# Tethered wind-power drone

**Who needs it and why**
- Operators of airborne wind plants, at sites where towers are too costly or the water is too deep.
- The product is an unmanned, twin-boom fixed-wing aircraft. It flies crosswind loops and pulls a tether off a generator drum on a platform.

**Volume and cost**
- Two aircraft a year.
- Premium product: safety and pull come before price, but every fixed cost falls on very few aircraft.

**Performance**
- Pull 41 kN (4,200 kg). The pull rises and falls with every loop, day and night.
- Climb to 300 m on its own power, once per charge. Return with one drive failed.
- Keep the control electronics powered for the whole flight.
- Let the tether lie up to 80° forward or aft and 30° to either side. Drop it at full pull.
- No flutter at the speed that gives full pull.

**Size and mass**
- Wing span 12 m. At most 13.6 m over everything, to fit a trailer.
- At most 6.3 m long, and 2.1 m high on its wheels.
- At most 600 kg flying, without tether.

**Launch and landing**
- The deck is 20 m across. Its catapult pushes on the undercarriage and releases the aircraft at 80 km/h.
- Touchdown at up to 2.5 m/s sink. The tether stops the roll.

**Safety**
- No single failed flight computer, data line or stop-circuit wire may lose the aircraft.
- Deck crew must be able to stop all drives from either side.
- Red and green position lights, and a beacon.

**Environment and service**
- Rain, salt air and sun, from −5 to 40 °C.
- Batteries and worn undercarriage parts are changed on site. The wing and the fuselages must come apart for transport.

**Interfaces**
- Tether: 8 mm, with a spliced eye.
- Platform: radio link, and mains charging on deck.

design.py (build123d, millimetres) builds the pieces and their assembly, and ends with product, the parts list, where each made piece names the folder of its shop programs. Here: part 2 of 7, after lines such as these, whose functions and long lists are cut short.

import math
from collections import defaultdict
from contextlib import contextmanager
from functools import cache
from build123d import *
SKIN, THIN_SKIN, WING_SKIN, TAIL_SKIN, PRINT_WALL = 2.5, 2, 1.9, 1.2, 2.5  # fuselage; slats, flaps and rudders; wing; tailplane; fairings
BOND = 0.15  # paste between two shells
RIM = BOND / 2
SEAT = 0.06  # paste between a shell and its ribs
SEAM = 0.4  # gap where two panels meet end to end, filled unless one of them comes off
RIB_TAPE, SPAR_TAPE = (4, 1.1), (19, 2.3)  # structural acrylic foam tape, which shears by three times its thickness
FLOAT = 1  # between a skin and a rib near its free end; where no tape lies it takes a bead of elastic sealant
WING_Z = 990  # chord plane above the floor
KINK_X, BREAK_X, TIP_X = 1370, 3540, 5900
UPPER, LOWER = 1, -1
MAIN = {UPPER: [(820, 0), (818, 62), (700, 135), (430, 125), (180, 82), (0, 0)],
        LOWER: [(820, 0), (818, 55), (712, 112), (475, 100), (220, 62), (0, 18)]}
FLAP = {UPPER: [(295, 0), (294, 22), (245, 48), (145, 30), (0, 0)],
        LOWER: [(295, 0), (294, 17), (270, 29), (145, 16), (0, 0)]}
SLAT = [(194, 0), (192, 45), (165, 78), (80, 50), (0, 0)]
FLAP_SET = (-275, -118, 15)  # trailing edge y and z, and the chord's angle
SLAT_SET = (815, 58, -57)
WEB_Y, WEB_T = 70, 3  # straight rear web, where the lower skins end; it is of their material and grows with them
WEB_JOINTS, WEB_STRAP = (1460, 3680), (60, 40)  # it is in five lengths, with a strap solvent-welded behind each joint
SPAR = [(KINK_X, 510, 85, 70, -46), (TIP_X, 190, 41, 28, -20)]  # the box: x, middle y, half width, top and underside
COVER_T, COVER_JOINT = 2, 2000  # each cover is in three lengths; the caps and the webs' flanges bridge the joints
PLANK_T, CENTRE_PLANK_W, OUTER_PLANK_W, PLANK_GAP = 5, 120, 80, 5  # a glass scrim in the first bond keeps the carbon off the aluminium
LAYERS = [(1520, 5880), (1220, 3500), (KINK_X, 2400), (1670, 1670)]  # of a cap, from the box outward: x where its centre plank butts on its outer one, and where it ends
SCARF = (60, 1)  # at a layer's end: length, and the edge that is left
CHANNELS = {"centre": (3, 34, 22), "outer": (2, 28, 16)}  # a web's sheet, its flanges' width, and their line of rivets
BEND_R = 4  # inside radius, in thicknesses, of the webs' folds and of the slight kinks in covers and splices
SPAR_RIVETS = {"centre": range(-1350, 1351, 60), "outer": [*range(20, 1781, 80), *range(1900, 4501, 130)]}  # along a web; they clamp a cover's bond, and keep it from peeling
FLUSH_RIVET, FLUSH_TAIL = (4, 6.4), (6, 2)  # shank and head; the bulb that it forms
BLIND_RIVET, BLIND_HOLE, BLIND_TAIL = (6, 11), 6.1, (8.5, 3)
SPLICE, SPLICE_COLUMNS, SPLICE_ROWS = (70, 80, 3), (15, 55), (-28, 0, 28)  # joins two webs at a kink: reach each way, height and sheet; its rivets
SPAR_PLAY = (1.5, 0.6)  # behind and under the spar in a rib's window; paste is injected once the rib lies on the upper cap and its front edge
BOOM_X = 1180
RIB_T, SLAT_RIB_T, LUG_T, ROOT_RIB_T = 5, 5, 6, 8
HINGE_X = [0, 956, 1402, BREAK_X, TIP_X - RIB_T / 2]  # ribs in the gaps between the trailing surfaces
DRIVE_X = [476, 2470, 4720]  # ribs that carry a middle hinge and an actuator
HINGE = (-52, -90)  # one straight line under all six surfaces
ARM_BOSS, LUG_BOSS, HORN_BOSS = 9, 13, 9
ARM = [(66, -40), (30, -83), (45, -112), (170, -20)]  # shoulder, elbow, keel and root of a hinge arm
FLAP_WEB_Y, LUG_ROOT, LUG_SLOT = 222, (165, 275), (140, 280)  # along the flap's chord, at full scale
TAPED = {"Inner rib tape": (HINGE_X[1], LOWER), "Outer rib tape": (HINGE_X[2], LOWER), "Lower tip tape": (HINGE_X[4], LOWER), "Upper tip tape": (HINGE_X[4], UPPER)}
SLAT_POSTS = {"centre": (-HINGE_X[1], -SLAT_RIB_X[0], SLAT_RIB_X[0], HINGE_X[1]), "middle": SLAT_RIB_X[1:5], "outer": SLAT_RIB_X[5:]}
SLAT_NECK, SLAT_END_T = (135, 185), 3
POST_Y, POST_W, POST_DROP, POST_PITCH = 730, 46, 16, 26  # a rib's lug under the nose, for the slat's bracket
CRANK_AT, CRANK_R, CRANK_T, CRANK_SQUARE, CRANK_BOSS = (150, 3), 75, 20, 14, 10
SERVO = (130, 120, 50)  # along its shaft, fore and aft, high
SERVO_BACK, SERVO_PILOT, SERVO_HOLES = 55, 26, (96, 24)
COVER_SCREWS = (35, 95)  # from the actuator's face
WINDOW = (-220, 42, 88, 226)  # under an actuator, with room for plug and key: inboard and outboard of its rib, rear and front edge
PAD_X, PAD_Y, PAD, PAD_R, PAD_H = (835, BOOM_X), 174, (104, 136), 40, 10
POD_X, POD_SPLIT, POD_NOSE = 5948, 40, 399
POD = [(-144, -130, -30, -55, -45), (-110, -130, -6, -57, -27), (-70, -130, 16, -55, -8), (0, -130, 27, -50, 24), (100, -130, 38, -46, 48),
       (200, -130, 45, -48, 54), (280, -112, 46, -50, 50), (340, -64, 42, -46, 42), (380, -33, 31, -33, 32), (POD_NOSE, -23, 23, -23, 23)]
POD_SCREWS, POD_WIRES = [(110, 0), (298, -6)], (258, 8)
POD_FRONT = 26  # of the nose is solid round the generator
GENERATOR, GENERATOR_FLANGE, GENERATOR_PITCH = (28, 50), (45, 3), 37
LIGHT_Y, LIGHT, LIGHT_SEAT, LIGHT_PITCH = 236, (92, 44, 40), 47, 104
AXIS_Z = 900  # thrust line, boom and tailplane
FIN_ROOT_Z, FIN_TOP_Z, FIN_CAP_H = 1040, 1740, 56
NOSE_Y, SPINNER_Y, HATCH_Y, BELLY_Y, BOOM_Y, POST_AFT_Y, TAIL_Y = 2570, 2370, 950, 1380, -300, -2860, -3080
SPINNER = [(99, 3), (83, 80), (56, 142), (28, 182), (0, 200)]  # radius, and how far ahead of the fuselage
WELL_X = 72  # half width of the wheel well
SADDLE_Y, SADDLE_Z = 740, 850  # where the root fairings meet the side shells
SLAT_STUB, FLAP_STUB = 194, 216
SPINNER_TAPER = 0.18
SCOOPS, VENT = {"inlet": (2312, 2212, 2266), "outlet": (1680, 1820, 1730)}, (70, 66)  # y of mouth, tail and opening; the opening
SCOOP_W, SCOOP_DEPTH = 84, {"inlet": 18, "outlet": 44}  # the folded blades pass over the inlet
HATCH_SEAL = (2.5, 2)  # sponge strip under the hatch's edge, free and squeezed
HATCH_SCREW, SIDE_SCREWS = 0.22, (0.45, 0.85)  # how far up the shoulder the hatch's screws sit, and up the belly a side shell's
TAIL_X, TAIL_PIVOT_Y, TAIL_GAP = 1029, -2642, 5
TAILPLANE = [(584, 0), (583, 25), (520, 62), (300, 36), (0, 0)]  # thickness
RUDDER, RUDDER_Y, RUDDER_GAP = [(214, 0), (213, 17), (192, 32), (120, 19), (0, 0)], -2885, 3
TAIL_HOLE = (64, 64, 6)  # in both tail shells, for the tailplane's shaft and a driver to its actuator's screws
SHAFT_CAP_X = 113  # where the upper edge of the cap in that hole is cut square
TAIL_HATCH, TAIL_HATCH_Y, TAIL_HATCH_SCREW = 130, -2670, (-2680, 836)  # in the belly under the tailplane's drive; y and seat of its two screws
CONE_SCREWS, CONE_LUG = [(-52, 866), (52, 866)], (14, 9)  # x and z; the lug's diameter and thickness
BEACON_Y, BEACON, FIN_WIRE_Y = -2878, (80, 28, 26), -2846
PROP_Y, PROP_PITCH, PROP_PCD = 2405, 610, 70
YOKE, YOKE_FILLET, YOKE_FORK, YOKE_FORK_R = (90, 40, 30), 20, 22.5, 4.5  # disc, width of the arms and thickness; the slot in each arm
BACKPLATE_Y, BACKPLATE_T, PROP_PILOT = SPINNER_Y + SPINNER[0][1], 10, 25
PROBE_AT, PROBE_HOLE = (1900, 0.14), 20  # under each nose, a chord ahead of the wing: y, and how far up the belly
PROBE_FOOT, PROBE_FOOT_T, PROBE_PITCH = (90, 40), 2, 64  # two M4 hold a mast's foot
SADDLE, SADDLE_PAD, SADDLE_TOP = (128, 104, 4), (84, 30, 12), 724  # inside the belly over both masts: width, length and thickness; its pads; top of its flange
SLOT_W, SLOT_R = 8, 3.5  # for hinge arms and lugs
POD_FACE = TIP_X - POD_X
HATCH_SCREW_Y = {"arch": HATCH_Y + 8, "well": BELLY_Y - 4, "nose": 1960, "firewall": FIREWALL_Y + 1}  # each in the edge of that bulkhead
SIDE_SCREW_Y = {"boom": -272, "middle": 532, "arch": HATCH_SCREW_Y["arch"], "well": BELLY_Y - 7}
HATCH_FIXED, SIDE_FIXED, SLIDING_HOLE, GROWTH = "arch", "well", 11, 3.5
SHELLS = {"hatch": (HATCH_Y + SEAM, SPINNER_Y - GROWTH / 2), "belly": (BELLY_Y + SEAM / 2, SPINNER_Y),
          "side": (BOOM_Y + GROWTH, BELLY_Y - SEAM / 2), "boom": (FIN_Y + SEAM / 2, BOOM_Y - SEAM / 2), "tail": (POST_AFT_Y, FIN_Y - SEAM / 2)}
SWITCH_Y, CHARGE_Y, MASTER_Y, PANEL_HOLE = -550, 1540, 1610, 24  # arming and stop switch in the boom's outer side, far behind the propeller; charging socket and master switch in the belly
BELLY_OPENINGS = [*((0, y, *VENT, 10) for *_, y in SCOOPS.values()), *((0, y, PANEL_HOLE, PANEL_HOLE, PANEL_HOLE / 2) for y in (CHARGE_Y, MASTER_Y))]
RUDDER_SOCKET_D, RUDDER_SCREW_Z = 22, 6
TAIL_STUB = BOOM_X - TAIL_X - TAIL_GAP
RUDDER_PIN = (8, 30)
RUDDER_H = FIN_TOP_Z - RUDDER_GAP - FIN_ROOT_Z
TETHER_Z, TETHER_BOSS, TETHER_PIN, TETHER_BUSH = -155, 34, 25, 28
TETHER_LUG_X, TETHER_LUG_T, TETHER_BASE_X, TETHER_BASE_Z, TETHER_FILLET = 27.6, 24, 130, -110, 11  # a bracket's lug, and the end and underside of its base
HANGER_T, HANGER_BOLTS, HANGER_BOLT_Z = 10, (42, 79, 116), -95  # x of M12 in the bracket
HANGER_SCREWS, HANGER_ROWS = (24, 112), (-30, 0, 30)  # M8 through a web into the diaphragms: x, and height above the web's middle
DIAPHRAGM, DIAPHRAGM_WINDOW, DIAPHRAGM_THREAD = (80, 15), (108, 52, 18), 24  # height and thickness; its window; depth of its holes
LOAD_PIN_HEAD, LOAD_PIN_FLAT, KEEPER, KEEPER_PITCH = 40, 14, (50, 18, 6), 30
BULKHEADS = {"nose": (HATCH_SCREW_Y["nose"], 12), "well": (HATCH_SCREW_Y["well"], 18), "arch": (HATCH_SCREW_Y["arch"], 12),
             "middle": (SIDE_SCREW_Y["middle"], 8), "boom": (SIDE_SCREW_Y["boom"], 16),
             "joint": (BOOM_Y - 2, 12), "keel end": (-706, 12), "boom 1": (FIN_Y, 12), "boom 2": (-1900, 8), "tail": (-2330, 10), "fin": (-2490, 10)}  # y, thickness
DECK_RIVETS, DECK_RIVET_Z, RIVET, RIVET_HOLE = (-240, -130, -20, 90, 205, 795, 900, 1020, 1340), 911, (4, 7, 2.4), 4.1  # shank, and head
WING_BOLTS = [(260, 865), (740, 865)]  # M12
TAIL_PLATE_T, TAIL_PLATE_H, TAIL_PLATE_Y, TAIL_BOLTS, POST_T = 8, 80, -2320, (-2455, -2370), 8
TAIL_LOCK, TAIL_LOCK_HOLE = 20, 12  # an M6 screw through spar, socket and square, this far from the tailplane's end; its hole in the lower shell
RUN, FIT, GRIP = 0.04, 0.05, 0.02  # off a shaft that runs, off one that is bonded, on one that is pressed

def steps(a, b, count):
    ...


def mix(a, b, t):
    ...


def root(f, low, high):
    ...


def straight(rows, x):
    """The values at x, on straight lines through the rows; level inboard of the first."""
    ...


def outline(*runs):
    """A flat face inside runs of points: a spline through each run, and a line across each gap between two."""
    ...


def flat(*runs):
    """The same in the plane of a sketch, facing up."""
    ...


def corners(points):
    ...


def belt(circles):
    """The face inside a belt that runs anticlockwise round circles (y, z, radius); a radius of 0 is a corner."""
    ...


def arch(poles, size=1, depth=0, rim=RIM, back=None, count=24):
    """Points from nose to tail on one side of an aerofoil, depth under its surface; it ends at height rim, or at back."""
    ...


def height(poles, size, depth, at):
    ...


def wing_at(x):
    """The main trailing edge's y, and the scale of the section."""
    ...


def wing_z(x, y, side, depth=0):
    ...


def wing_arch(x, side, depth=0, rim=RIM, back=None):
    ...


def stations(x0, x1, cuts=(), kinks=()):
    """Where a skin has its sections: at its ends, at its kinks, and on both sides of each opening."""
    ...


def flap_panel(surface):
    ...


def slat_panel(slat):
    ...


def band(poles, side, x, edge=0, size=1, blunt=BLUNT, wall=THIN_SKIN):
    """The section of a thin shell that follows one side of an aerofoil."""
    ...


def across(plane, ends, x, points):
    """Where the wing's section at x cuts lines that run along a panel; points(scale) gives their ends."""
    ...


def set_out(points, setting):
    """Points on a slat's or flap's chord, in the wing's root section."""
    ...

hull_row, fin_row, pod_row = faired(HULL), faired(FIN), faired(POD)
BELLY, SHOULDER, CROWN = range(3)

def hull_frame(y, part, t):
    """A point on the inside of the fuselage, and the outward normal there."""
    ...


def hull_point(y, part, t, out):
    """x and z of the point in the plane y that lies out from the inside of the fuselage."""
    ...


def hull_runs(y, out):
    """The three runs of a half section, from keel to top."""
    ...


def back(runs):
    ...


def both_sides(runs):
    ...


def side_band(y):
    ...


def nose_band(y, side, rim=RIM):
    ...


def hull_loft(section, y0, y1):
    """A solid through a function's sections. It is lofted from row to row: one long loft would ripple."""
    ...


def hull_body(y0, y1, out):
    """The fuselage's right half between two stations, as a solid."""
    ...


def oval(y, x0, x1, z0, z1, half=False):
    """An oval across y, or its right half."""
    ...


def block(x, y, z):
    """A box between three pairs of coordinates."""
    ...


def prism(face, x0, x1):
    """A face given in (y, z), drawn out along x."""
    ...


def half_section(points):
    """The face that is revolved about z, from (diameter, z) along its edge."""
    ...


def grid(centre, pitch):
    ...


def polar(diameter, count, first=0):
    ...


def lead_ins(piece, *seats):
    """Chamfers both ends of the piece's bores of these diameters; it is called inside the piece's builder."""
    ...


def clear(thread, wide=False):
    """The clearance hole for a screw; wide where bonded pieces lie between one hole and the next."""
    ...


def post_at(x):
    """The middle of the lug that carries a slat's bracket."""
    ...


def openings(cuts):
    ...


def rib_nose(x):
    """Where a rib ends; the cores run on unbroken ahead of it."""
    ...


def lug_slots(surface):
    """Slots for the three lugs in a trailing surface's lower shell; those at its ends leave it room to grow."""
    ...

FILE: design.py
@cache
def make_flap_shell(surface, side):
    cuts, (near, far) = openings(lug_slots(surface)), flap_panel(surface)[1]
    with BuildPart() as shell:
        loft([band(FLAP[side], side, *mix(near, far, x / far[0])) for x in stations(0, far[0], lug_slots(surface) if side == LOWER else ())], ruled=True)
        if side == LOWER:
            extrude(cuts, amount=50, dir=(0, 0, -1), mode=Mode.SUBTRACT)
    return shell.part


@cache
def make_slat_shell(slat):
    with BuildPart() as shell:
        loft([band(SLAT, UPPER, *end, blunt=None) for end in slat_panel(slat)[1]], ruled=True)
    return shell.part


def wing_slab(side, x, y, low, high):
    """What lies between two depths under the wing's surface, over the ranges x and y."""
    run = lambda at, depth: [(at, v, wing_z(at, v, side, depth)) for v in steps(*y, 8)]
    return Solid.make_loft([outline(run(at, low), run(at, high)[::-1]).outer_wire() for at in x], ruled=True)


def skin_plane(x, y, side):
    """Tangent to the wing's surface, with z upward."""
    along, forward = ((wing_z(x + a, y + b, side) - wing_z(x - a, y - b, side)) / 2 for a, b in ((1, 0), (0, 1)))
    return Plane((x, y, wing_z(x, y, side)), (1, 0, along), (-along, -forward, 1))


def pad_plane():
    return skin_plane(0, PAD_Y, UPPER)


def make_antenna_pad():
    """A low radome over a patch antenna."""
    wing = wing_slab(UPPER, (-PAD[0], PAD[0]), (PAD_Y - PAD[1], PAD_Y + PAD[1]), -SEAT, 30)
    with BuildPart() as pad:
        with BuildSketch(pad_plane().offset(-PAD_H)):
            RectangleRounded(*PAD, PAD_R)
        extrude(amount=2 * PAD_H)
        fillet(pad.faces().sort_by(Axis(pad_plane().origin, pad_plane().z_dir))[-1].edges(), PAD_H - 2)
        with BuildSketch(pad_plane().offset(-PAD_H)):
            RectangleRounded(PAD[0] - 24, PAD[1] - 24, PAD_R - 12)
        extrude(amount=2 * PAD_H - PRINT_WALL, mode=Mode.SUBTRACT)
        add(wing, mode=Mode.SUBTRACT)
    return pad.part


def cover_seat(x):
    """Height of the screw seats in the cover under the actuator of the rib at x."""
    return wing_z(x - COVER_SCREWS[0], CRANK_AT[0], LOWER) + 3


@cache
def make_servo_cover(x):
    """Flush in the lower skin, on two posts that reach up to the actuator; a spine stiffens its long end."""
    x0, x1, y0, y1 = x + WINDOW[0] + 0.5, x - SLOT_W / 2, WINDOW[2] + 0.5, WINDOW[3] - 0.5
    plan, reach = (x0 - 5, x1 + 5), (y0 - 5, y1 + 5)
    sheet, outside = wing_slab(LOWER, plan, reach, 0, PRINT_WALL), wing_slab(LOWER, plan, reach, -40, PRINT_WALL / 2)
    posts = [(x - RIB_T / 2 - at, CRANK_AT[0]) for at in COVER_SCREWS]
    spine = wing_slab(LOWER, (x0 + 6, posts[0][0]), (CRANK_AT[0] - 2, CRANK_AT[0] + 2), 1, 4 * PRINT_WALL)
    with BuildPart() as cover:
        with BuildSketch(Plane.XY.offset(CRANK_AT[1] - SERVO[2] / 2)):
            with Locations(posts):
                Circle(8)
        extrude(amount=-40)
        add(outside, mode=Mode.SUBTRACT)
        add([sheet, spine])
        with BuildSketch():
            with Locations(((x0 + x1) / 2, (y0 + y1) / 2)):
                RectangleRounded(x1 - x0, y1 - y0, 10)
        extrude(amount=-100, mode=Mode.INTERSECT)
        with Locations([(*p, cover_seat(x)) for p in posts]):
            Cylinder(4.5, 20, align=(Align.CENTER, Align.CENTER, Align.MAX), mode=Mode.SUBTRACT)
            Hole(2.3)
    return cover.part


# ======================================================================================================================
# Tip pods
# ======================================================================================================================


def pod_body(y0, y1, wall=0, half=False):
    rows = [(y, *(v + wall * way for v, way in zip(pod_row(y), (1, -1, 1, -1)))) for y in steps(y0, y1, 14)]
    return Solid.make_loft([oval(*row, half) for row in rows])


@cache
def make_pod():
    """Closes the wing's tip, and carries the generator and the position light."""
    body, room = pod_body(POD_SPLIT, POD_NOSE), pod_body(POD_SPLIT - 1, POD_NOSE - POD_FRONT, PRINT_WALL + 0.5)
    with BuildPart(mode=Mode.PRIVATE) as hollow:
        add(room)
        split(bisect_by=Plane.YZ.offset(POD_FACE + PRINT_WALL))
        with BuildSketch(Plane.YZ.offset(POD_FACE)):
            with Locations(POD_SCREWS):
                Circle(7)
        extrude(amount=100, mode=Mode.SUBTRACT)
        with BuildSketch(Plane.YZ.offset(LIGHT_SEAT - 14)):
            with Locations((LIGHT_Y, 0)):
                SlotOverall(LIGHT_PITCH + 14, 20)
        extrude(amount=20, mode=Mode.SUBTRACT)
    with BuildPart() as pod:
        add(body)
        split(bisect_by=Plane.YZ.offset(POD_FACE))
        with BuildSketch(Plane.YZ.offset(LIGHT_SEAT)):
            with Locations((LIGHT_Y, 0)):
                SlotOverall(LIGHT_PITCH + 16, LIGHT[1] + 2)
        extrude(amount=-16)
        add(hollow.part, mode=Mode.SUBTRACT)
        with BuildSketch(Plane.YZ.offset(POD_FACE + 6)):
            with Locations(POD_SCREWS):
                Circle(4.2)
        extrude(amount=100, mode=Mode.SUBTRACT)
        with BuildSketch(Plane.YZ.offset(POD_FACE)):
            with Locations(POD_SCREWS):
                Circle(2.3)
            with Locations(POD_WIRES):
                Circle(13)
        extrude(amount=6, mode=Mode.SUBTRACT)
        with Locations(Plane.YZ.offset(LIGHT_SEAT) * Pos(LIGHT_Y, 0)):
            Cylinder(5, 32, mode=Mode.SUBTRACT)
            with GridLocations(LIGHT_PITCH, 0, 2, 1):
                Cylinder(2.5, 30, mode=Mode.SUBTRACT)  # inserts M4
        with Locations(Plane.ZX.offset(POD_NOSE)):
            Cylinder(GENERATOR[0] / 2 + 0.25, 3 * POD_FRONT, mode=Mode.SUBTRACT)
            with GridLocations(GENERATOR_PITCH, 0, 2, 1):
                Cylinder(2, 26, mode=Mode.SUBTRACT)  # inserts M3
    return pod.part


@cache
def make_pod_tail():
    room = pod_body(POD[2][0], POD_SPLIT + 5, PRINT_WALL + 0.5, half=True) & block((POD_FACE + PRINT_WALL, 100), (-200, 100), (-100, 100))
    with BuildPart() as tail:
        add(pod_body(POD[0][0], POD_SPLIT, half=True))
        add(block((POD_FACE, 100), (-200, 100), (-100, 100)), mode=Mode.INTERSECT)
        add(room, mode=Mode.SUBTRACT)
    return tail.part


# ======================================================================================================================
# Fuselage shells and fairings; both fuselages share them
# ======================================================================================================================


def hull_seat(y, part, t, hand):
    """The seat of a screw on the outside of the fuselage, with z outward."""
    point, normal = (Vector(v) for v in hull_frame(y, part, t))
    seat = point + normal * SKIN
    return Plane((hand * seat.X, seat.Y, seat.Z), z_dir=(hand * normal.X, normal.Y, normal.Z))


def hatch_screws(frames=HATCH_SCREW_Y):
    return [hull_seat(y, SHOULDER, HATCH_SCREW, hand) for name, y in HATCH_SCREW_Y.items() if name in frames for hand in (1, -1)]


def side_screws(hand, frames=SIDE_SCREW_Y):
    return [hull_seat(y, BELLY, t, hand) for name, y in SIDE_SCREW_Y.items() if name in frames for t in SIDE_SCREWS]


def make_nose_hatch():
    with BuildPart() as hatch:
        add(hull_loft(lambda y: nose_band(y, UPPER, HATCH_SEAL[1]), *SHELLS["hatch"]))
        for name in HATCH_SCREW_Y:
            with Locations(hatch_screws([name])):
                Cylinder((clear(4) if name == HATCH_FIXED else SLIDING_HOLE) / 2, 4 * SKIN, mode=Mode.SUBTRACT)
    return hatch.part


def probe_seat(hand):
    """On the belly, with z inward and y forward."""
    seat = hull_seat(PROBE_AT[0], BELLY, PROBE_AT[1], hand)
    return Plane(seat.origin, seat.z_dir.cross(Vector(0, 1, 0)), -seat.z_dir)


def probe_screws(hand):
    return [probe_seat(hand).location * Pos(p) for p in grid((0, 0), (0, PROBE_PITCH))]


def make_nose_belly():
    cuts = openings(BELLY_OPENINGS)
    with BuildPart() as belly:
        add(hull_loft(lambda y: nose_band(y, LOWER), *SHELLS["belly"]))
        extrude(cuts, amount=AXIS_Z, mode=Mode.SUBTRACT)
        with Locations([probe_seat(hand) for hand in (1, -1)]):
            Cylinder(PROBE_HOLE / 2, 4 * SKIN, mode=Mode.SUBTRACT)
        with Locations(probe_screws(1) + probe_screws(-1)):
            Cylinder(clear(4) / 2, 4 * SKIN, mode=Mode.SUBTRACT)
    return belly.part


def belly_body(y0, y1, out):
    """The fuselage below its widest line, as a solid."""
    return hull_loft(lambda y: outline(*both_sides(back(hull_runs(y, out)[:1]))), y0, y1)


def make_probe_saddle():
    """The masts' screws clamp the skin to it, and its flange takes their load into the nose bulkhead."""
    (wide, long, thick), seats = SADDLE, [probe_seat(hand) for hand in (1, -1)]
    front = BULKHEADS["nose"][0] - BULKHEADS["nose"][1] / 2 - SEAT
    belly, room = (belly_body(front - long - 5, front + 5, -SEAT - depth) for depth in (0, thick))
    with BuildPart() as saddle:
        add(block((-wide / 2, wide / 2), (front - long, front), (0, SADDLE_TOP)))
        add(room & block((-wide, wide), (0, front - 1.5 * thick), (0, AXIS_Z)), mode=Mode.SUBTRACT)
        with BuildSketch(*seats):
            SlotOverall(*SADDLE_PAD[:2], rotation=90)
        extrude(amount=SADDLE_PAD[2])
        add(belly, mode=Mode.INTERSECT)
        with Locations(seats):
            Cylinder(PROBE_HOLE / 2 + 0.5, 3 * SADDLE_PAD[2], mode=Mode.SUBTRACT)
        with Locations(probe_screws(1) + probe_screws(-1)):
            Cylinder(2.5, 3 * SADDLE_PAD[2], mode=Mode.SUBTRACT)  # inserts M4
    return saddle.part


def make_probe_blank():
    """Takes the place of a mast's foot where a fuselage has only one computer; it lies under z = 0."""
    with BuildPart() as blank:
        with BuildSketch():
            SlotOverall(*PROBE_FOOT, rotation=90)
            with GridLocations(0, PROBE_PITCH, 1, 2):
                Circle(clear(4) / 2, mode=Mode.SUBTRACT)
        extrude(amount=-PROBE_FOOT_T)
    return blank.part


def make_scoop(name):
    """A hood over an opening in the belly, with a flange to bond it by. The inlet's mouth faces forward, the outlet's aft."""
    (mouth, tail, _), wide, deep, flange = SCOOPS[name], SCOOP_W, SCOOP_DEPTH[name], 12
    ends, middle = (min(mouth, tail) - 20, max(mouth, tail) + 20), (mouth + tail) / 2 + math.copysign(flange / 2 + 1, tail - mouth)

    def section(y, wall):
        floor = mix([hull_row(mouth)[1] - deep], [hull_row(tail)[1] - 1], (y - mouth) / (tail - mouth))[0]
        return Plane.XZ.offset(-y) * window(0, floor + deep, wide - 2 * wall, 2 * (deep - wall), 12 - wall)
    hood, duct = [section(y, 0) for y in (mouth, tail)], [section(y, PRINT_WALL) for y in (mouth + math.copysign(1, mouth - tail), tail + math.copysign(PRINT_WALL, mouth - tail))]
    skin, belly = (belly_body(*ends, SKIN + SEAT + out) for out in (PRINT_WALL, 0))
    with BuildPart() as scoop:
        with BuildSketch():
            with Locations((0, middle)):
                RectangleRounded(wide + 2 * flange, abs(mouth - tail) + flange - 2, flange - 2)
        extrude(amount=AXIS_Z - 50)
        add(skin, mode=Mode.INTERSECT)
        loft(hood)
        loft(duct, mode=Mode.SUBTRACT)
        add(belly, mode=Mode.SUBTRACT)
    return scoop.part


def side_trim():
    """What is cut off the top of a side shell, in (y, z): the hatch's rim, the wing's underside and the flap's root."""
    under = [(y, WING_Z + wing_z(0, y, LOWER) - SEAM) for y in steps(SADDLE_Y, WEB_Y, 16)]
    ahead, behind, top = BELLY_Y + 30, BOOM_Y - 30, WING_Z + 150
    face = flat([(ahead, top)], [(ahead, AXIS_Z - RIM)], [(SADDLE_Y, AXIS_Z - RIM)], under, [(WEB_Y, SADDLE_Z)], [(behind, SADDLE_Z)], [(behind, top)])
    return face.fillet_2d(5, [v for v in face.vertices() if v.Y <= AXIS_Z and BOOM_Y < v.X < BELLY_Y])


@cache
def make_side_shell():
    """Comes off for the legs' pins, the wing bolts and the power bay."""
    with BuildPart() as shell:
        add(hull_loft(side_band, *SHELLS["side"]))
        split(bisect_by=Plane.YZ.offset(WELL_X))
        add(prism(side_trim(), 0, 250), mode=Mode.SUBTRACT)
        for name in SIDE_SCREW_Y:
            with Locations(side_screws(1, [name])):
                Cylinder((clear(4) if name == SIDE_FIXED else SLIDING_HOLE) / 2, 4 * SKIN, mode=Mode.SUBTRACT)
    return shell.part


def switch_seat(hand):
    """Of the arming switch, on the widest line of the boom, with z inward; the switch's flange then lies 0.2 off the skin."""
    seat = hull_seat(SWITCH_Y, BELLY, 1, hand)
    return Plane(seat.origin - seat.z_dir * 2.8, z_dir=-seat.z_dir)


@cache
def make_boom_shell(outer=False):
    """All come off the same plugs; the one on a boom's outer side has a hole for the arming switch."""
    with BuildPart() as shell:
        add(hull_loft(side_band, *SHELLS["boom"]))
        split(bisect_by=Plane.YZ.offset(RIM))
        if outer:
            with Locations(switch_seat(1)):
                Cylinder(PANEL_HOLE / 2, 4 * SKIN, mode=Mode.SUBTRACT)
    return shell.part


@cache
def make_tail_shell():
    """Half the boom's end and its fin in one piece, with the blister round the tailplane's drive."""
    with BuildPart() as shell:
        add(hull_loft(side_band, *SHELLS["tail"]))
        add(block((RIM, 200), (TAIL_Y, 0), (0, FIN_TOP_Z)), mode=Mode.INTERSECT)
        with BuildSketch(Plane.YZ.offset(80)):
            with Locations((TAIL_PIVOT_Y, AXIS_Z)):
                RectangleRounded(*TAIL_HOLE)
        extrude(amount=100, mode=Mode.SUBTRACT)
        with BuildSketch():
            with Locations((0, TAIL_HATCH_Y)):
                Circle(TAIL_HATCH / 2)
        extrude(amount=AXIS_Z, mode=Mode.SUBTRACT)
    return shell.part


def tail_hatch_screws():
    return [(hand * TAIL_PLATE_X, *TAIL_HATCH_SCREW) for hand in (1, -1)]


def make_tail_hatch():
    """Flush in the belly, on two posts that reach up to the tail plates. The tailplane's actuator comes out through its hole."""
    ends, top = [TAIL_HATCH_Y + way * (TAIL_HATCH / 2 + 5) for way in (-1, 1)], AXIS_Z - TAIL_PLATE_H / 2
    body, room = (belly_body(*ends, out) for out in (SKIN, 0))
    with BuildPart(mode=Mode.PRIVATE) as hollow:
        add(room)
        with Locations(tail_hatch_screws()):
            Cylinder(7, 100, mode=Mode.SUBTRACT)
    with BuildPart() as hatch:
        with BuildSketch(Plane.XY.offset(top)):
            with Locations((0, TAIL_HATCH_Y)):
                Circle(TAIL_HATCH / 2 - SEAM)
        extrude(amount=-100)
        add(body, mode=Mode.INTERSECT)
        add(hollow.part, mode=Mode.SUBTRACT)
        with Locations(tail_hatch_screws()):
            Cylinder(4.5, 20, align=(Align.CENTER, Align.CENTER, Align.MAX), mode=Mode.SUBTRACT)
            Hole(2.3)
    return hatch.part


def in_fuselage(points):
    return [(y, WING_Z + z) for y, z in points]


@cache
def make_slat_root():
    """Runs the fuselage's crown into the wing, and carries the fixed end of the slat."""
    span = (SADDLE_Y - 60, HATCH_Y + 20)
    chord = SLAT[0][0]
    stub = flat(in_fuselage(set_out(arch(SLAT), SLAT_SET)), in_fuselage(set_out([(0, -THIN_SKIN), (chord, -THIN_SKIN)], SLAT_SET)))
    upper, lower = (in_fuselage(wing_arch(0, side, -1.5 * SEAT, back=SADDLE_Y - 100 if side == UPPER else SADDLE_Y + SEAM)) for side in (UPPER, LOWER))
    foot = [(SADDLE_Y + SEAM, AXIS_Z + 6), (SADDLE_Y + 6, AXIS_Z + RIM), (HATCH_Y, AXIS_Z + RIM), (HATCH_Y, WING_Z + 150), (upper[-1][0], WING_Z + 150)]
    with BuildPart() as fairing:
        add(hull_body(*span, SKIN))
        add(prism(stub, 20, SLAT_STUB))
        add(hull_body(span[0] - 5, span[1] + 5, 0), mode=Mode.SUBTRACT)
        add(prism(flat(upper[::-1], lower, *([p] for p in foot)), RIM / 2, 250), mode=Mode.INTERSECT)
    return fairing.part


@cache
def make_flap_root():
    """The boom's crown behind the wing, with the fixed piece of flap beside it."""
    span = (BOOM_Y - 20, WEB_Y + 20)
    stub, room = (flat(*(in_fuselage(set_out([(a, side * b) for a, b in arch(FLAP[side], 1, depth, 0.5)[::side]], FLAP_SET)) for side in (UPPER, LOWER)))
                  for depth in (0, PRINT_WALL))
    front = WEB_Y - 2 * RIM
    limit = corners([(BOOM_Y + SEAM / 2, SADDLE_Z + SEAM), (front - 6, SADDLE_Z + SEAM), (front, SADDLE_Z + 6), (front, WING_Z + 50), (BOOM_Y + SEAM / 2, WING_Z + 50)])
    with BuildPart() as fairing:
        add(hull_body(*span, SKIN))
        add(prism(stub, 20, FLAP_STUB))
        add(hull_body(span[0] - 5, span[1] + 5, 0), mode=Mode.SUBTRACT)
        add(prism(room, 10, FLAP_STUB - PRINT_WALL), mode=Mode.SUBTRACT)
        add(prism(limit, RIM / 2, 250), mode=Mode.INTERSECT)
    return fairing.part


def aerofoil(poles, edge, level=0, depth=0, rim=0.5):
    """A symmetric section with its trailing edge at edge."""
    return flat(*([(edge + a, level + side * b) for a, b in arch(poles, 1, depth, rim)[::side]] for side in (UPPER, LOWER)))


def make_tail_cone():
    """Covers the rudder's actuator, and ends the fin's root under the rudder. Two screws, reached by tunnels from below and behind, draw its lugs onto the fin post."""
    span = (TAIL_Y, POST_AFT_Y - 2 * RIM)
    body, room = (hull_loft(lambda y: outline(*both_sides(hull_runs(y, out))), *ends) for out, ends in ((SKIN, span), (0, (span[0] + 12, span[1] + 1))))
    (boss, deep), front = CONE_LUG, Plane.XZ.offset(-POST_AFT_Y)
    with BuildPart(mode=Mode.PRIVATE) as hollow:
        add(room)
        split(bisect_by=Plane.XY.offset(FIN_ROOT_Z - RUDDER_GAP - 4), keep=Keep.BOTTOM)
        with BuildSketch(front.offset(-2)):
            with Locations([(x, z - 15) for x, z in CONE_SCREWS]):
                SlotCenterToCenter(30, boss, rotation=90)
        extrude(amount=POST_AFT_Y - TAIL_Y, mode=Mode.SUBTRACT)
    with BuildPart() as cone:
        add(body)
        split(bisect_by=Plane.XY.offset(FIN_ROOT_Z - RUDDER_GAP), keep=Keep.BOTTOM)
        add(hollow.part, mode=Mode.SUBTRACT)
        with Locations([front * Pos(p) for p in CONE_SCREWS]):
            Cylinder(boss / 2 - 1, deep / 2, align=ON_END)
            Cylinder(clear(4) / 2, 3 * deep, mode=Mode.SUBTRACT)
            with Locations((0, 0, deep)):
                Cylinder(boss / 2 - PRINT_WALL, POST_AFT_Y - TAIL_Y, align=ON_END, mode=Mode.SUBTRACT)
        with BuildSketch(Plane.XY.offset(FIN_ROOT_Z)):
            with Locations((0, POST_AFT_Y)):
                SlotCenterToCenter(2 * (POST_AFT_Y - RUDDER_Y), RUDDER_SOCKET_D + 2, rotation=90)
        extrude(amount=-10, mode=Mode.SUBTRACT)
    return cone.part


@cache
def make_tail_root(part):
    """The fixed end of the tailplane on the boom's inner side; the front part passes the shaft."""
    nose = TAIL_Y + TAILPLANE[0][0]
    y0, y1 = (POST_AFT_Y, nose + 10) if part == "front" else (TAIL_Y, POST_AFT_Y - BOND)
    with BuildPart() as stub:
        add(prism(aerofoil(TAILPLANE, TAIL_Y, AXIS_Z), 20, TAIL_STUB))
        add(block((0, 200), (y0 + 1, y1 - SEAM), (AXIS_Z - 50, AXIS_Z + 50)), mode=Mode.INTERSECT)
        add(hull_body(y0, y1, SKIN + 2 * SEAT), mode=Mode.SUBTRACT)
        with Locations(Plane.YZ.offset(TAIL_STUB) * Pos(TAIL_PIVOT_Y, AXIS_Z)):
            Cylinder(15, 100, mode=Mode.SUBTRACT)
    return stub.part


def make_shaft_cap():
    """Closes the hole on the boom's outer side, through which the tailplane's shaft goes in; it is set in a sealant that peels."""
    span = (TAIL_PIVOT_Y - 60, TAIL_PIVOT_Y + 60)
    with BuildPart() as cap:
        with BuildSketch(Plane.YZ.offset(SHAFT_CAP_X)):
            with Locations((TAIL_PIVOT_Y, AXIS_Z)):
                RectangleRounded(*TAIL_HOLE)
            offset(amount=-SEAT)
        extrude(amount=60)
        add(hull_body(*span, SKIN), mode=Mode.INTERSECT)
        add(hull_body(*span, -1), mode=Mode.SUBTRACT)
    return cap.part


def fin_half_width(y):
    t = root(lambda t: hull_point(y, CROWN, t, SKIN)[1] - FIN_TOP_Z, 0, 1)
    return hull_point(y, CROWN, t, SKIN)[0]


def make_fin_cap():
    """The fin's rounded tip: it reaches back over the rudder, holds its upper pivot, and carries the beacon."""
    nose = root(lambda y: hull_point(y, CROWN, 1, SKIN)[1] - FIN_TOP_Z, POST_AFT_Y, TAIL_PIVOT_Y)
    widths = [(y, fin_half_width(y)) for y in (nose - 8, nose - 30, nose - 70, nose - 115)]
    widths += [(TAIL_Y + a, height(RUDDER, 1, 0, a)) for a in (170, 120, 60)] + [(TAIL_Y + 1, 1)]

    def level(rise, thin, front, rear):
        run = [(thin * x, mix((nose - front,), (TAIL_Y + rear,), (nose - y) / (nose - TAIL_Y))[0], FIN_TOP_Z + 2 * RIM + rise) for y, x in [(nose, 1), *widths]]
        return outline(*both_sides([run]))
    with BuildPart() as cap:
        loft([level(0, 1, 0, 0), level(25, 0.98, 20, 2), level(45, 0.92, 52, 12), level(FIN_CAP_H, 0.82, 100, 40)])
        with Locations((0, RUDDER_Y, FIN_TOP_Z)):
            Cylinder(RUDDER_PIN[0] / 2 + 0.15, RUDDER_PIN[1] + 6, mode=Mode.SUBTRACT)
        with Locations((0, FIN_WIRE_Y, FIN_TOP_Z)):
            Hole(4)
    return cap.part


def spinner_radius(y, depth=0):
    """On the cone at the spinner's base."""
    return SPINNER[0][0] - depth - (y - SPINNER_Y - SPINNER[0][1]) * SPINNER_TAPER


def spinner_screws():
    y = BACKPLATE_Y + 0.65 * BACKPLATE_T
    return [Plane((x * spinner_radius(y), y, z * spinner_radius(y)), z_dir=(x, SPINNER_TAPER, z)) for x, z in polar(2, 4, 45)]

def make_spinner():
    """Slotted from behind for the yoke's two arms."""
    base = [BACKPLATE_Y, BACKPLATE_Y + BACKPLATE_T + 5]
    with BuildPart() as spinner:
        with BuildSketch():
            with BuildLine():
                for wall in (0, PRINT_WALL):
                    cone = Line([(spinner_radius(y, wall), y) for y in base])
                    Spline(cone @ 1, *((max(r - wall, 0), SPINNER_Y + y - wall * (1 - r / SPINNER[0][0]) * 1.5) for r, y in SPINNER[1:]),
                           tangents=((-SPINNER_TAPER, 1), (-1, 0.12)))
                Line([(spinner_radius(base[0], wall), base[0]) for wall in (0, PRINT_WALL)])
                Line((0, NOSE_Y), (0, NOSE_Y - 1.5 * PRINT_WALL))
            make_face()
        revolve(axis=Axis.Y)
        with BuildSketch(Plane.YZ):
            with Locations((PROP_Y - 22, 0)):
                RectangleRounded(80, YOKE[1] + 3, 5)
        extrude(amount=120, both=True, mode=Mode.SUBTRACT)
        with Locations(spinner_screws()):
            Cylinder(clear(4) / 2, 4 * PRINT_WALL, mode=Mode.SUBTRACT)
    return spinner.part


def make_tailplane_shell(side):
    """Both come off one plug; the lower one has the holes for the two locking screws."""
    cuts = [(hand * (TAIL_X - TAIL_LOCK), 0, TAIL_LOCK_HOLE, TAIL_LOCK_HOLE, TAIL_LOCK_HOLE / 2) for hand in (1, -1)]
    holes = openings(cuts)
    with BuildPart() as shell:
        loft([band(TAILPLANE, UPPER, x, TAIL_Y - TAIL_PIVOT_Y, wall=TAIL_SKIN) for x in stations(-TAIL_X, TAIL_X, cuts if side == LOWER else ())], ruled=True)
        if side == LOWER:
            extrude(holes, amount=50, mode=Mode.SUBTRACT)
    return shell.part


def make_rudder_shell():
    with BuildPart() as shell:
        extrude(band(RUDDER, UPPER, -RUDDER_H / 2, TAIL_Y - RUDDER_Y), amount=RUDDER_H, dir=(1, 0, 0))
    return shell.part


# ======================================================================================================================
# Wing structure
# ======================================================================================================================

def both_wings(places):
    return sorted(hand * x for x in places for hand in (1, -1))


WEBS = [(way, hand) for hand in (0, 1, -1) for way in (1, -1)]  # front (1) or rear (-1); in the centre (0), or the right (1) or left (-1) wing


def spar_at(x):
    return straight(SPAR, x)


def box_face(x, side):
    return spar_at(x)[2 if side == UPPER else 3]


def box_plane(side, hand):
    """A cover's outer face: x along its middle line, from the centre or the kink outward, and z out of the box."""
    start, end = (Vector(x, spar_at(x)[0], box_face(x, side)) for x in ((hand * KINK_X, hand * TIP_X) if hand else (0, KINK_X)))
    return Plane(start, end - start, (end - start).cross(Vector(0, side * (hand or 1), 0)))


def cap_face(x, side):
    """The outside of the planks that reach as far as x."""
    return box_face(x, side) + side * sum(BOND + straight([(end - SCARF[0], PLANK_T), (end, SCARF[1])], x)[0] for _, end in LAYERS if abs(x) <= end)


def spar_piece(levels, places, beside=0):
    """The spar's plan, wider by beside, between the two heights that levels gives at each of the places."""
    shape = lambda pair: corners([(x, pair(x)[0]) for x in places] + [(x, pair(x)[1]) for x in places[::-1]])
    from_above, from_behind = shape(lambda x: [spar_at(x)[0] + way * (spar_at(x)[1] + beside) for way in (-1, 1)]), Plane.XZ * shape(levels)
    with BuildPart() as piece:
        extrude(from_above, amount=100, both=True)
        extrude(from_behind, amount=700, dir=(0, 1, 0), mode=Mode.INTERSECT)
    return piece.part


def web_kind(hand):
    return "outer" if hand else "centre"


def web_line(x, way):
    """The middle of a web's inner face."""
    y, half, top, bottom = spar_at(x)
    return Vector(x, y + way * (half - CHANNELS["centre"][0]), (top + bottom) / 2)


def web_plane(way, hand):
    """A web's outer face: x along its middle line, from the centre or the kink outward, and z into the box."""
    start, end = (web_line(x, way) for x in ((hand * KINK_X, hand * TIP_X) if hand else (0, KINK_X)))
    inward = (end - start).cross(Vector(0, 0, way * (hand or 1))).normalized()
    return Plane(start - inward * CHANNELS[web_kind(hand)][0], end - start, inward)


def web_ends(way, hand):
    return (2, round((web_line(TIP_X, way) - web_line(KINK_X, way)).length) - 2) if hand else (1 - KINK_X, KINK_X - 1)


def web_half(way, hand, along):
    """Half a web's height over its flanges."""
    *_, top, bottom = spar_at(KINK_X * hand + along * web_plane(way, hand).x_dir.X)
    return (top - bottom) / 2 - COVER_T - SEAT


def flange_seats(way, hand):
    """The rivets' places on both flanges, in the web's own frame, with z outward."""
    slope, kind = web_half(way, hand, 1) - web_half(way, hand, 2), web_kind(hand)
    return [Plane((along, side * web_half(way, hand, along), CHANNELS[kind][2]), z_dir=(slope, side, 0)) for side in (1, -1) for along in SPAR_RIVETS[kind]]


@cache
def spar_rivets():
    """Every rivet through a cover: the seat of its head with z outward, that cover's side and hand, and the web that it holds."""
    seats = [(Plane(web_plane(*web).location * seat.location).offset(SEAT + COVER_T), web) for web in WEBS for seat in flange_seats(*web)]
    return [(seat, (round(seat.z_dir.Z), web[1] * (abs(seat.origin.X) > COVER_JOINT)), web) for seat, web in seats]


def cover_seats(side, hand):
    """In the cover's own frame."""
    return [Plane(box_plane(side, hand).location.inverse() * seat.location) for seat, cover, _ in spar_rivets() if cover == (side, hand)]


def cover_blank(side, hand):
    places = sorted(hand * x for x in (COVER_JOINT + SEAM, TIP_X - SEAM)) if hand else both_wings([KINK_X, COVER_JOINT])
    return box_plane(side, hand).to_local_coords(spar_piece(lambda x: (box_face(x, side), box_face(x, side) - side * COVER_T), places))


def make_spar_cover(side, hand):
    """Closes the box, and hands the webs' shear to the cap. Its rivets lie flush under the planks."""
    blank, head = cover_blank(side, hand), FLUSH_RIVET[1]
    with BuildPart() as hole:
        revolve(half_section([(0, 1), (head + 2, 1), (RIVET_HOLE, (RIVET_HOLE - head) / 2), (RIVET_HOLE, -2 * COVER_T), (0, -2 * COVER_T)]), Axis.Z)
    with BuildPart() as cover:
        add(blank)
        with Locations(cover_seats(side, hand)):
            add(hole.part, mode=Mode.SUBTRACT)
    return cover.part


def plank_ends(layer, outer):
    """Along the middle line of the cover under it."""
    joint, end = LAYERS[layer]
    return (joint - KINK_X + PLANK_GAP, end - KINK_X - PLANK_GAP) if outer else (-joint, joint)


def plank_name(layer, outer, side):
    """Those that pass over a kink lie differently on the two sides."""
    start, end = plank_ends(layer, outer)
    level = ("upper " if side == UPPER else "lower ") * (start < 0 if outer else end > KINK_X)
    return f"{level}{'outer' if outer else 'centre'} plank {layer + 1}".capitalize()


def make_plank(layer, outer, side=UPPER):
    """As it lies on the box: over a kink it bows by half a degree."""
    (start, end), kink, slope = plank_ends(layer, outer), 0 if outer else KINK_X, box_plane(side, 1).z_dir.X
    ramp = [(end - SCARF[0], PLANK_T), (end, SCARF[1] if outer or end == LAYERS[layer][1] else PLANK_T)]
    under = lambda x: -slope * max(-x if outer else abs(x) - kink, 0)
    places = sorted({start, *(x for x in both_wings([kink, ramp[0][0], end]) if start < x <= end)})
    with BuildPart() as plank:
        with BuildSketch(Plane.XZ):
            add(corners([(x, under(x)) for x in places] + [(x, under(x) + straight(ramp, x)[0]) for x in places[::-1]]))
        extrude(amount=(OUTER_PLANK_W if outer else CENTRE_PLANK_W) / 2, both=True)
    return plank.part


def splice_holes(hand):
    """In a web's own frame."""
    return [(x, y) for x in (SPLICE_COLUMNS if hand else both_wings([KINK_X - x for x in SPLICE_COLUMNS])) for y in SPLICE_ROWS]


def make_spar_web(way, hand):
    """A folded channel whose flanges point into the box. Turned over, it serves the other wing.
    Its folds run along the sheet's grain, so it is of 6061, folded in the ductile temper T4 and then aged to T6."""
    thick, flange, _ = CHANNELS[web_kind(hand)]
    plan = lambda wall: corners([(x, side * (web_half(way, hand, x) - wall)) for side in (1, -1) for x in web_ends(way, hand)[::side]])

    def trough(wall):
        with BuildPart() as solid:
            extrude(Plane.XY.offset(wall) * plan(wall), amount=flange - wall)
            fillet(solid.edges().group_by(Axis.Z)[0].sort_by(SortBy.LENGTH)[-2:], (BEND_R + 1) * thick - wall)
        return solid.part
    outside, inside = trough(0), trough(thick)
    with BuildPart() as web:
        add(outside)
        add(inside, mode=Mode.SUBTRACT)
        with Locations(flange_seats(way, hand)):
            Cylinder(RIVET_HOLE / 2, 3 * thick, mode=Mode.SUBTRACT)
        with Locations(splice_holes(hand)):
            Cylinder(BLIND_HOLE / 2, 3 * thick, mode=Mode.SUBTRACT)
        if not hand:
            with Locations([(x, y) for x in both_wings(HANGER_SCREWS) for y in HANGER_ROWS]):
                Hole(clear(8) / 2)
    return web.part


def splice_seats(way, hand):
    """The rivets at one kink, by the web that they hold; z is outward."""
    seats = {web: [Plane(web_plane(way, web).from_local_coords((*p, 0)), z_dir=-web_plane(way, web).z_dir) for p in splice_holes(web)] for web in (0, hand)}
    return {web: [seat for seat in row if seat.origin.X * hand > 0] for web, row in seats.items()}


def splice_angle(way):
    """How far a web of the right wing turns at the kink, in radians."""
    run = web_plane(way, 1).x_dir
    return math.atan2(run.Y, run.X)


@cache
def make_web_splice(way):
    """Inside the box at the right kink; it takes the shear from one web into the next."""
    (reach, high, thick), kink, turn = SPLICE, web_line(KINK_X, way), splice_angle(way)

    def face_line(depth):
        x, y = kink.X + way * depth * math.tan(turn / 2), kink.Y - way * depth
        return [(kink.X - reach, y), (x, y), (kink.X + reach * math.cos(turn) + way * depth * math.sin(turn), kink.Y + reach * math.sin(turn) - way * depth * math.cos(turn))]
    with BuildPart() as splice:
        with BuildSketch(Plane.XY.offset(kink.Z)):
            add(corners(face_line(SEAT) + face_line(SEAT + thick)[::-1]))
        extrude(amount=high / 2, both=True)
        with Locations([seat for row in splice_seats(way, 1).values() for seat in row]):
            Cylinder(BLIND_HOLE / 2, 6 * thick, mode=Mode.SUBTRACT)
    return splice.part


def make_diaphragm():
    """Four stand between the centre webs. They keep the box square under the tether, and take the hangers' screws."""
    (high, thick), half = DIAPHRAGM, SPAR[0][2] - CHANNELS["centre"][0] - SEAT
    with BuildPart() as diaphragm:
        with BuildSketch(Plane.YZ):
            RectangleRounded(2 * half, high, 2)
            RectangleRounded(*DIAPHRAGM_WINDOW, mode=Mode.SUBTRACT)
        extrude(amount=thick / 2, both=True)
        with Locations([Plane.XZ.offset(way * half) * Pos(0, z) for z in HANGER_ROWS for way in (1, -1)]):
            Cylinder(4, 2 * DIAPHRAGM_THREAD, mode=Mode.SUBTRACT)  # M8
    return diaphragm.part


REAR_WEBS = {"centre": (-WEB_JOINTS[0], WEB_JOINTS[0]), "middle": (WEB_JOINTS[0] + SEAM, WEB_JOINTS[1]), "outer": (WEB_JOINTS[1] + SEAM, TIP_X - 2)}


def rear_web_edge(bay, side):
    places = stations(*REAR_WEBS[bay], kinks=[-KINK_X, KINK_X, DRIVE_X[1], *steps(BREAK_X, TIP_X - 2, 4)])
    return [(x, side * min(side * wing_z(x, y, side, WING_SKIN + SEAT) for y in (WEB_Y, WEB_Y + WEB_T))) for x in places]


def make_rear_web(bay):
    """Turned end for end, it serves the other wing."""
    return plate(Plane.XZ * corners(rear_web_edge(bay, LOWER) + rear_web_edge(bay, UPPER)[::-1]), WEB_T)


def make_web_strap():
    return plate(Plane.XZ * window(0, 0, *WEB_STRAP, 5), WEB_T)


def wing_hole(x, share, ahead=False):
    """A lightening hole and cable way, some share of the way from the rear web to the spar, or from the spar to the nose: y, z, diameter."""
    (y, half, *_), (edge, size) = spar_at(x), wing_at(x)
    start, end = (y + half, edge + MAIN[UPPER][0][0] * size) if ahead else (WEB_Y, y - half)
    y = start + share * (end - start)
    top, bottom = wing_z(x, y, UPPER), wing_z(x, y, LOWER)
    return round(y), round((top + bottom) / 2), round(min(0.55 * (top - bottom), (0.45 if ahead else 0.28) * (end - start)))


def rib_sketch(x, thick, extras=(), holes=(), lightened=(0.4, 0.78)):
    """A rib from the rear web to the nose, with a window by which it is threaded onto the spar; the window's corners are relieved."""
    outboard, inboard, relief = x + thick / 2, max(x - thick / 2, 0), 5
    upper, lower = (wing_arch(outboard, side, WING_SKIN + (FLOAT if (x, side) in TAPED.values() else SEAT), 6, WEB_Y + WEB_T + SEAT) for side in (UPPER, LOWER))
    (y0, half0, *_), (y1, half1, *_) = spar_at(inboard), spar_at(outboard)
    front, rear = y0 + half0 + SEAT, y1 - half1 - SPAR_PLAY[0]
    top, bottom = cap_face(inboard, UPPER) + SEAT / 3, cap_face(inboard, LOWER) - SPAR_PLAY[1]
    holes = [*holes, *(wing_hole(x, share) for share in lightened), *([wing_hole(x, 0.42, ahead=True)] if x < HINGE_X[-1] else [])]
    with BuildSketch(Plane.YZ, mode=Mode.PRIVATE) as rib:
        add(flat(upper, lower[::-1]))
        if x < HINGE_X[-1]:
            with Locations((rib_nose(x), 0)):
                Rectangle(200, 200, align=(Align.MIN, Align.CENTER), mode=Mode.SUBTRACT)
        add(extras)
        add(corners([(rear, bottom), (front, bottom), (front, top), (rear, top)]), mode=Mode.SUBTRACT)
        with Locations([((front + rear) / 2, z) for z in (top - relief / 2, bottom + relief / 2)]):
            SlotCenterToCenter(front - rear, relief, mode=Mode.SUBTRACT)
        for y, z, d in holes:
            with Locations((y, z)):
                Circle(d / 2, mode=Mode.SUBTRACT)
    return rib.sketch


def plate(sketch, thick, *seats):
    """A flat piece, centred on the plane of its sketch; seats are the diameters of its reamed holes."""
    with BuildPart() as piece:
        extrude(sketch, amount=thick / 2, both=True)
        lead_ins(piece, *seats)
    return piece.part


def post_screws(x):
    return grid(post_at(x), (POST_PITCH, 0))


def slat_post(x):
    y, z = post_at(x)
    return belt([(y - POST_W / 2 + 6, z - 3, 6), (y + POST_W / 2 - 6, z - 3, 6), (y + POST_W / 2, -10, 0), (y - POST_W / 2, -10, 0)])


def hinge_arm(x):
    """Leaves the wing under the rear web, and reaches back under the flap's nose."""
    shoulder, elbow, keel, foot = ARM
    under = wing_z(x, WEB_Y + WEB_T, LOWER) - 1
    inside = WEB_Y + WEB_T + 2
    with BuildSketch(mode=Mode.PRIVATE) as arm:
        add(corners([(inside, -10), (inside, under), (shoulder[0], under), elbow, keel, foot]))
        add(belt([(*HINGE, ARM_BOSS), (*keel, 0), (*elbow, 0)]))
    return arm.sketch


@cache
def make_slat_rib(x):
    return plate(rib_sketch(x, SLAT_RIB_T, [slat_post(x)], [(*p, 5) for p in post_screws(x)]), SLAT_RIB_T)  # M5


@cache
def make_hinge_rib(x):
    extras, holes, lightened = [hinge_arm(x)], [(*HINGE, clear(8))], (0.4, 0.78)
    if x in SLAT_POSTS["centre"]:
        extras, holes = extras + [slat_post(x)], holes + [(*p, 5) for p in post_screws(x)]  # M5
    if x == HINGE_X[-1]:
        holes, lightened = holes + [(*POD_WIRES, 24), *((*p, 4) for p in POD_SCREWS)], ()  # M4
    return plate(rib_sketch(x, RIB_T, extras, holes, lightened), RIB_T)


@cache
def make_drive_rib(x):
    holes = [(*HINGE, clear(8)), (*CRANK_AT, SERVO_PILOT + 0.2), *((*p, clear(5)) for p in grid(CRANK_AT, SERVO_HOLES))]
    return plate(rib_sketch(x, RIB_T, [hinge_arm(x)], holes, (0.78,) * (x < BREAK_X)), RIB_T)


def make_root_rib():
    """Two lugs reach down beside a keel plate."""
    bolts = [(y, z - WING_Z) for y, z in WING_BOLTS]
    lugs = [belt([(y, z, 22), (y + 36, -5, 0), (y - 36, -5, 0)]) for y, z in bolts]
    return plate(rib_sketch(BOOM_X, ROOT_RIB_T, lugs, [(*p, clear(12, wide=True)) for p in bolts]), ROOT_RIB_T)


def make_hanger():
    """Four of these are bonded to the webs and screwed through them into the diaphragms, and carry the two tether brackets between them."""
    top, bottom = SPAR[0][3:]
    inner, foot = RIB_T / 2 + SEAT, HANGER_BOLT_Z - 18
    with BuildSketch(Plane.XZ, mode=Mode.PRIVATE) as hanger:
        add(corners([(inner, top - 4), (inner, bottom), (TETHER_LUG_X, bottom), (TETHER_LUG_X, foot), (TETHER_BASE_X, foot), (TETHER_BASE_X, top - 4)]))
        fillet(hanger.vertices(), 6)
        with Locations([(x, web_line(0, 1).Z + z) for x in HANGER_SCREWS for z in HANGER_ROWS]):
            Circle(clear(8) / 2, mode=Mode.SUBTRACT)
        with Locations([(x, HANGER_BOLT_Z) for x in HANGER_BOLTS]):
            Circle(clear(12, wide=True) / 2, mode=Mode.SUBTRACT)
    return plate(hanger.sketch, HANGER_T)


KEEPER_Z = LOAD_PIN_FLAT + FIT + KEEPER[1] / 2  # above the load pin's axis


BRACKET_HALF = SPAR[0][2]  # a bracket is as wide as the spar


def tether_bracket_views():
    """Its outline from behind, and from the side."""
    top, face, foot, neck = cap_face(0, LOWER) - 1, TETHER_LUG_X + TETHER_LUG_T, TETHER_Z - TETHER_BOSS - 1, TETHER_BASE_Z - TETHER_FILLET
    with BuildSketch(Plane.XZ, mode=Mode.PRIVATE) as profile:
        add(corners([(TETHER_LUG_X, top), (TETHER_LUG_X, foot), (face, foot), (face, TETHER_BASE_Z), (TETHER_BASE_X, TETHER_BASE_Z), (TETHER_BASE_X, top)]))
        fillet(profile.vertices().sort_by_distance((face, TETHER_BASE_Z, 0))[0], TETHER_FILLET)
    return profile.sketch, Plane.YZ * belt([(0, TETHER_Z, TETHER_BOSS), (BRACKET_HALF, neck, 0), (BRACKET_HALF, top, 0), (-BRACKET_HALF, top, 0), (-BRACKET_HALF, neck, 0)])


def make_tether_bracket():
    """A lug for the load pin, on a base whose length takes the tether's side pull. y = 0 is the spar's middle."""
    (profile, taper), face = tether_bracket_views(), TETHER_LUG_X + TETHER_LUG_T
    with BuildPart() as bracket:
        extrude(profile, amount=BRACKET_HALF, both=True)
        extrude(taper, amount=TETHER_BASE_X, dir=(1, 0, 0), mode=Mode.INTERSECT)
        with Locations(Plane.YZ.offset(face) * Pos(0, TETHER_Z)):
            Hole(TETHER_PIN / 2)
            with Locations(grid((0, KEEPER_Z), (KEEPER_PITCH, 0))):
                Hole(3, 15)  # M6
        with Locations([Plane.XZ.offset(way * BRACKET_HALF) * Pos(x, HANGER_BOLT_Z) for x in HANGER_BOLTS for way in (1, -1)]):
            Cylinder(6, 2 * 28, mode=Mode.SUBTRACT)  # M12
        lead_ins(bracket, TETHER_PIN)
    return bracket.part


def make_keeper():
    """Lies against the flat on the load pin's head, and holds its measuring axes upright."""
    with BuildPart() as keeper:
        with BuildSketch():
            RectangleRounded(*KEEPER[:2], 3)
            with GridLocations(KEEPER_PITCH, 0, 2, 1):
                Circle(clear(6) / 2, mode=Mode.SUBTRACT)
        extrude(amount=KEEPER[2])
    return keeper.part


def slat_of(x):
    return next(slat for slat, posts in SLAT_POSTS.items() if x in posts)


def bracket_x(x):
    """The middle of the bracket that lies against the outboard face of the rib at x."""
    return x + (RIB_T if x in HINGE_X else SLAT_RIB_T) / 2 + SLAT_RIB_T / 2


@cache
def make_slat_bracket(x):
    """A rib of the slat, with a neck that reaches under the wing's nose."""
    plane, ends = slat_panel(slat_of(x))
    inner = across(plane, ends, bracket_x(x) + SLAT_RIB_T / 2, lambda size: arch(SLAT, size, THIN_SKIN + SEAT, 1, 45 * size, 16))
    foot = across(plane, ends, bracket_x(x), lambda size: [(45 * size, 1)])
    neck = across(plane, ends, bracket_x(x), lambda size: [(a * size, 3) for a in SLAT_NECK])
    y, z = post_at(x)
    with BuildSketch(Plane.YZ, mode=Mode.PRIVATE) as bracket:
        add([flat(inner, foot), belt([(*neck[0], 0), (y + POST_PITCH / 2, z, 8), (*neck[1], 0)])])
        with Locations((y, z)):
            SlotCenterToCenter(POST_PITCH, 16)
        with Locations(post_screws(x)):
            Circle(clear(5) / 2, mode=Mode.SUBTRACT)
    return plate(bracket.sketch, SLAT_RIB_T)


@cache
def make_slat_back(slat):
    """Closes the slat toward the slot; it is slid on over the brackets' necks."""
    plane, (near, far) = slat_panel(slat)
    chord = SLAT[0][0]
    with BuildSketch(mode=Mode.PRIVATE) as sheet:
        add(corners([(near[0], near[1]), (far[0], far[1]), (far[0], far[1] + chord * far[2]), (near[0], near[1] + chord * near[2])]))
        for post in SLAT_POSTS[slat]:
            along = (math.copysign(bracket_x(abs(post)), post) - plane.origin.X + plane.z_dir.X * THIN_SKIN / 2) / plane.x_dir.X
            x, edge, size = mix(near, far, along / far[0])
            with Locations((x, edge + size * (SLAT_NECK[0] - 22))):
                Rectangle(SLAT_RIB_T + 2, chord, align=(Align.CENTER, Align.MIN), mode=Mode.SUBTRACT)
    return plate(sheet.sketch, THIN_SKIN)


@cache
def make_slat_end(x):
    return plate(Plane.YZ * flat(arch(SLAT, wing_at(x)[1], THIN_SKIN + 0.8, SEAT, count=16)), SLAT_END_T)


def flap_web_line(surface):
    """The spar of a trailing surface in that surface's plane: x, y, top and bottom at both ends. Tape lies between it and each shell."""
    room = lambda side, size: side * (max(height(FLAP[side], size, THIN_SKIN, FLAP_WEB_Y * size + e * SPAR_TAPE[0]) for e in steps(-0.5, 0.5, 4)) - SPAR_TAPE[1])
    return [(x, edge + FLAP_WEB_Y * size, room(UPPER, size), room(LOWER, size)) for x, edge, size in flap_panel(surface)[1]]


def flap_web_place(surface, hand=1):
    """The spar's own frame in the wing, with x along it."""
    near, far = flap_web_line(surface)
    return handed(flap_panel(surface)[0], hand).location * Pos(0, near[1], 0) * Rot(0, 0, math.degrees(math.atan2(far[1] - near[1], hand * far[0])))


@cache
def flap_web_at(surface, x):
    """Where the wing's section at x cuts that spar: how far along it, its top and its bottom."""
    (near, far), frame = flap_web_line(surface), Plane(flap_web_place(surface))
    along = (x - frame.origin.X) / frame.x_dir.X
    return along, *mix(near, far, along / math.dist(near[:2], far[:2]))[2:]
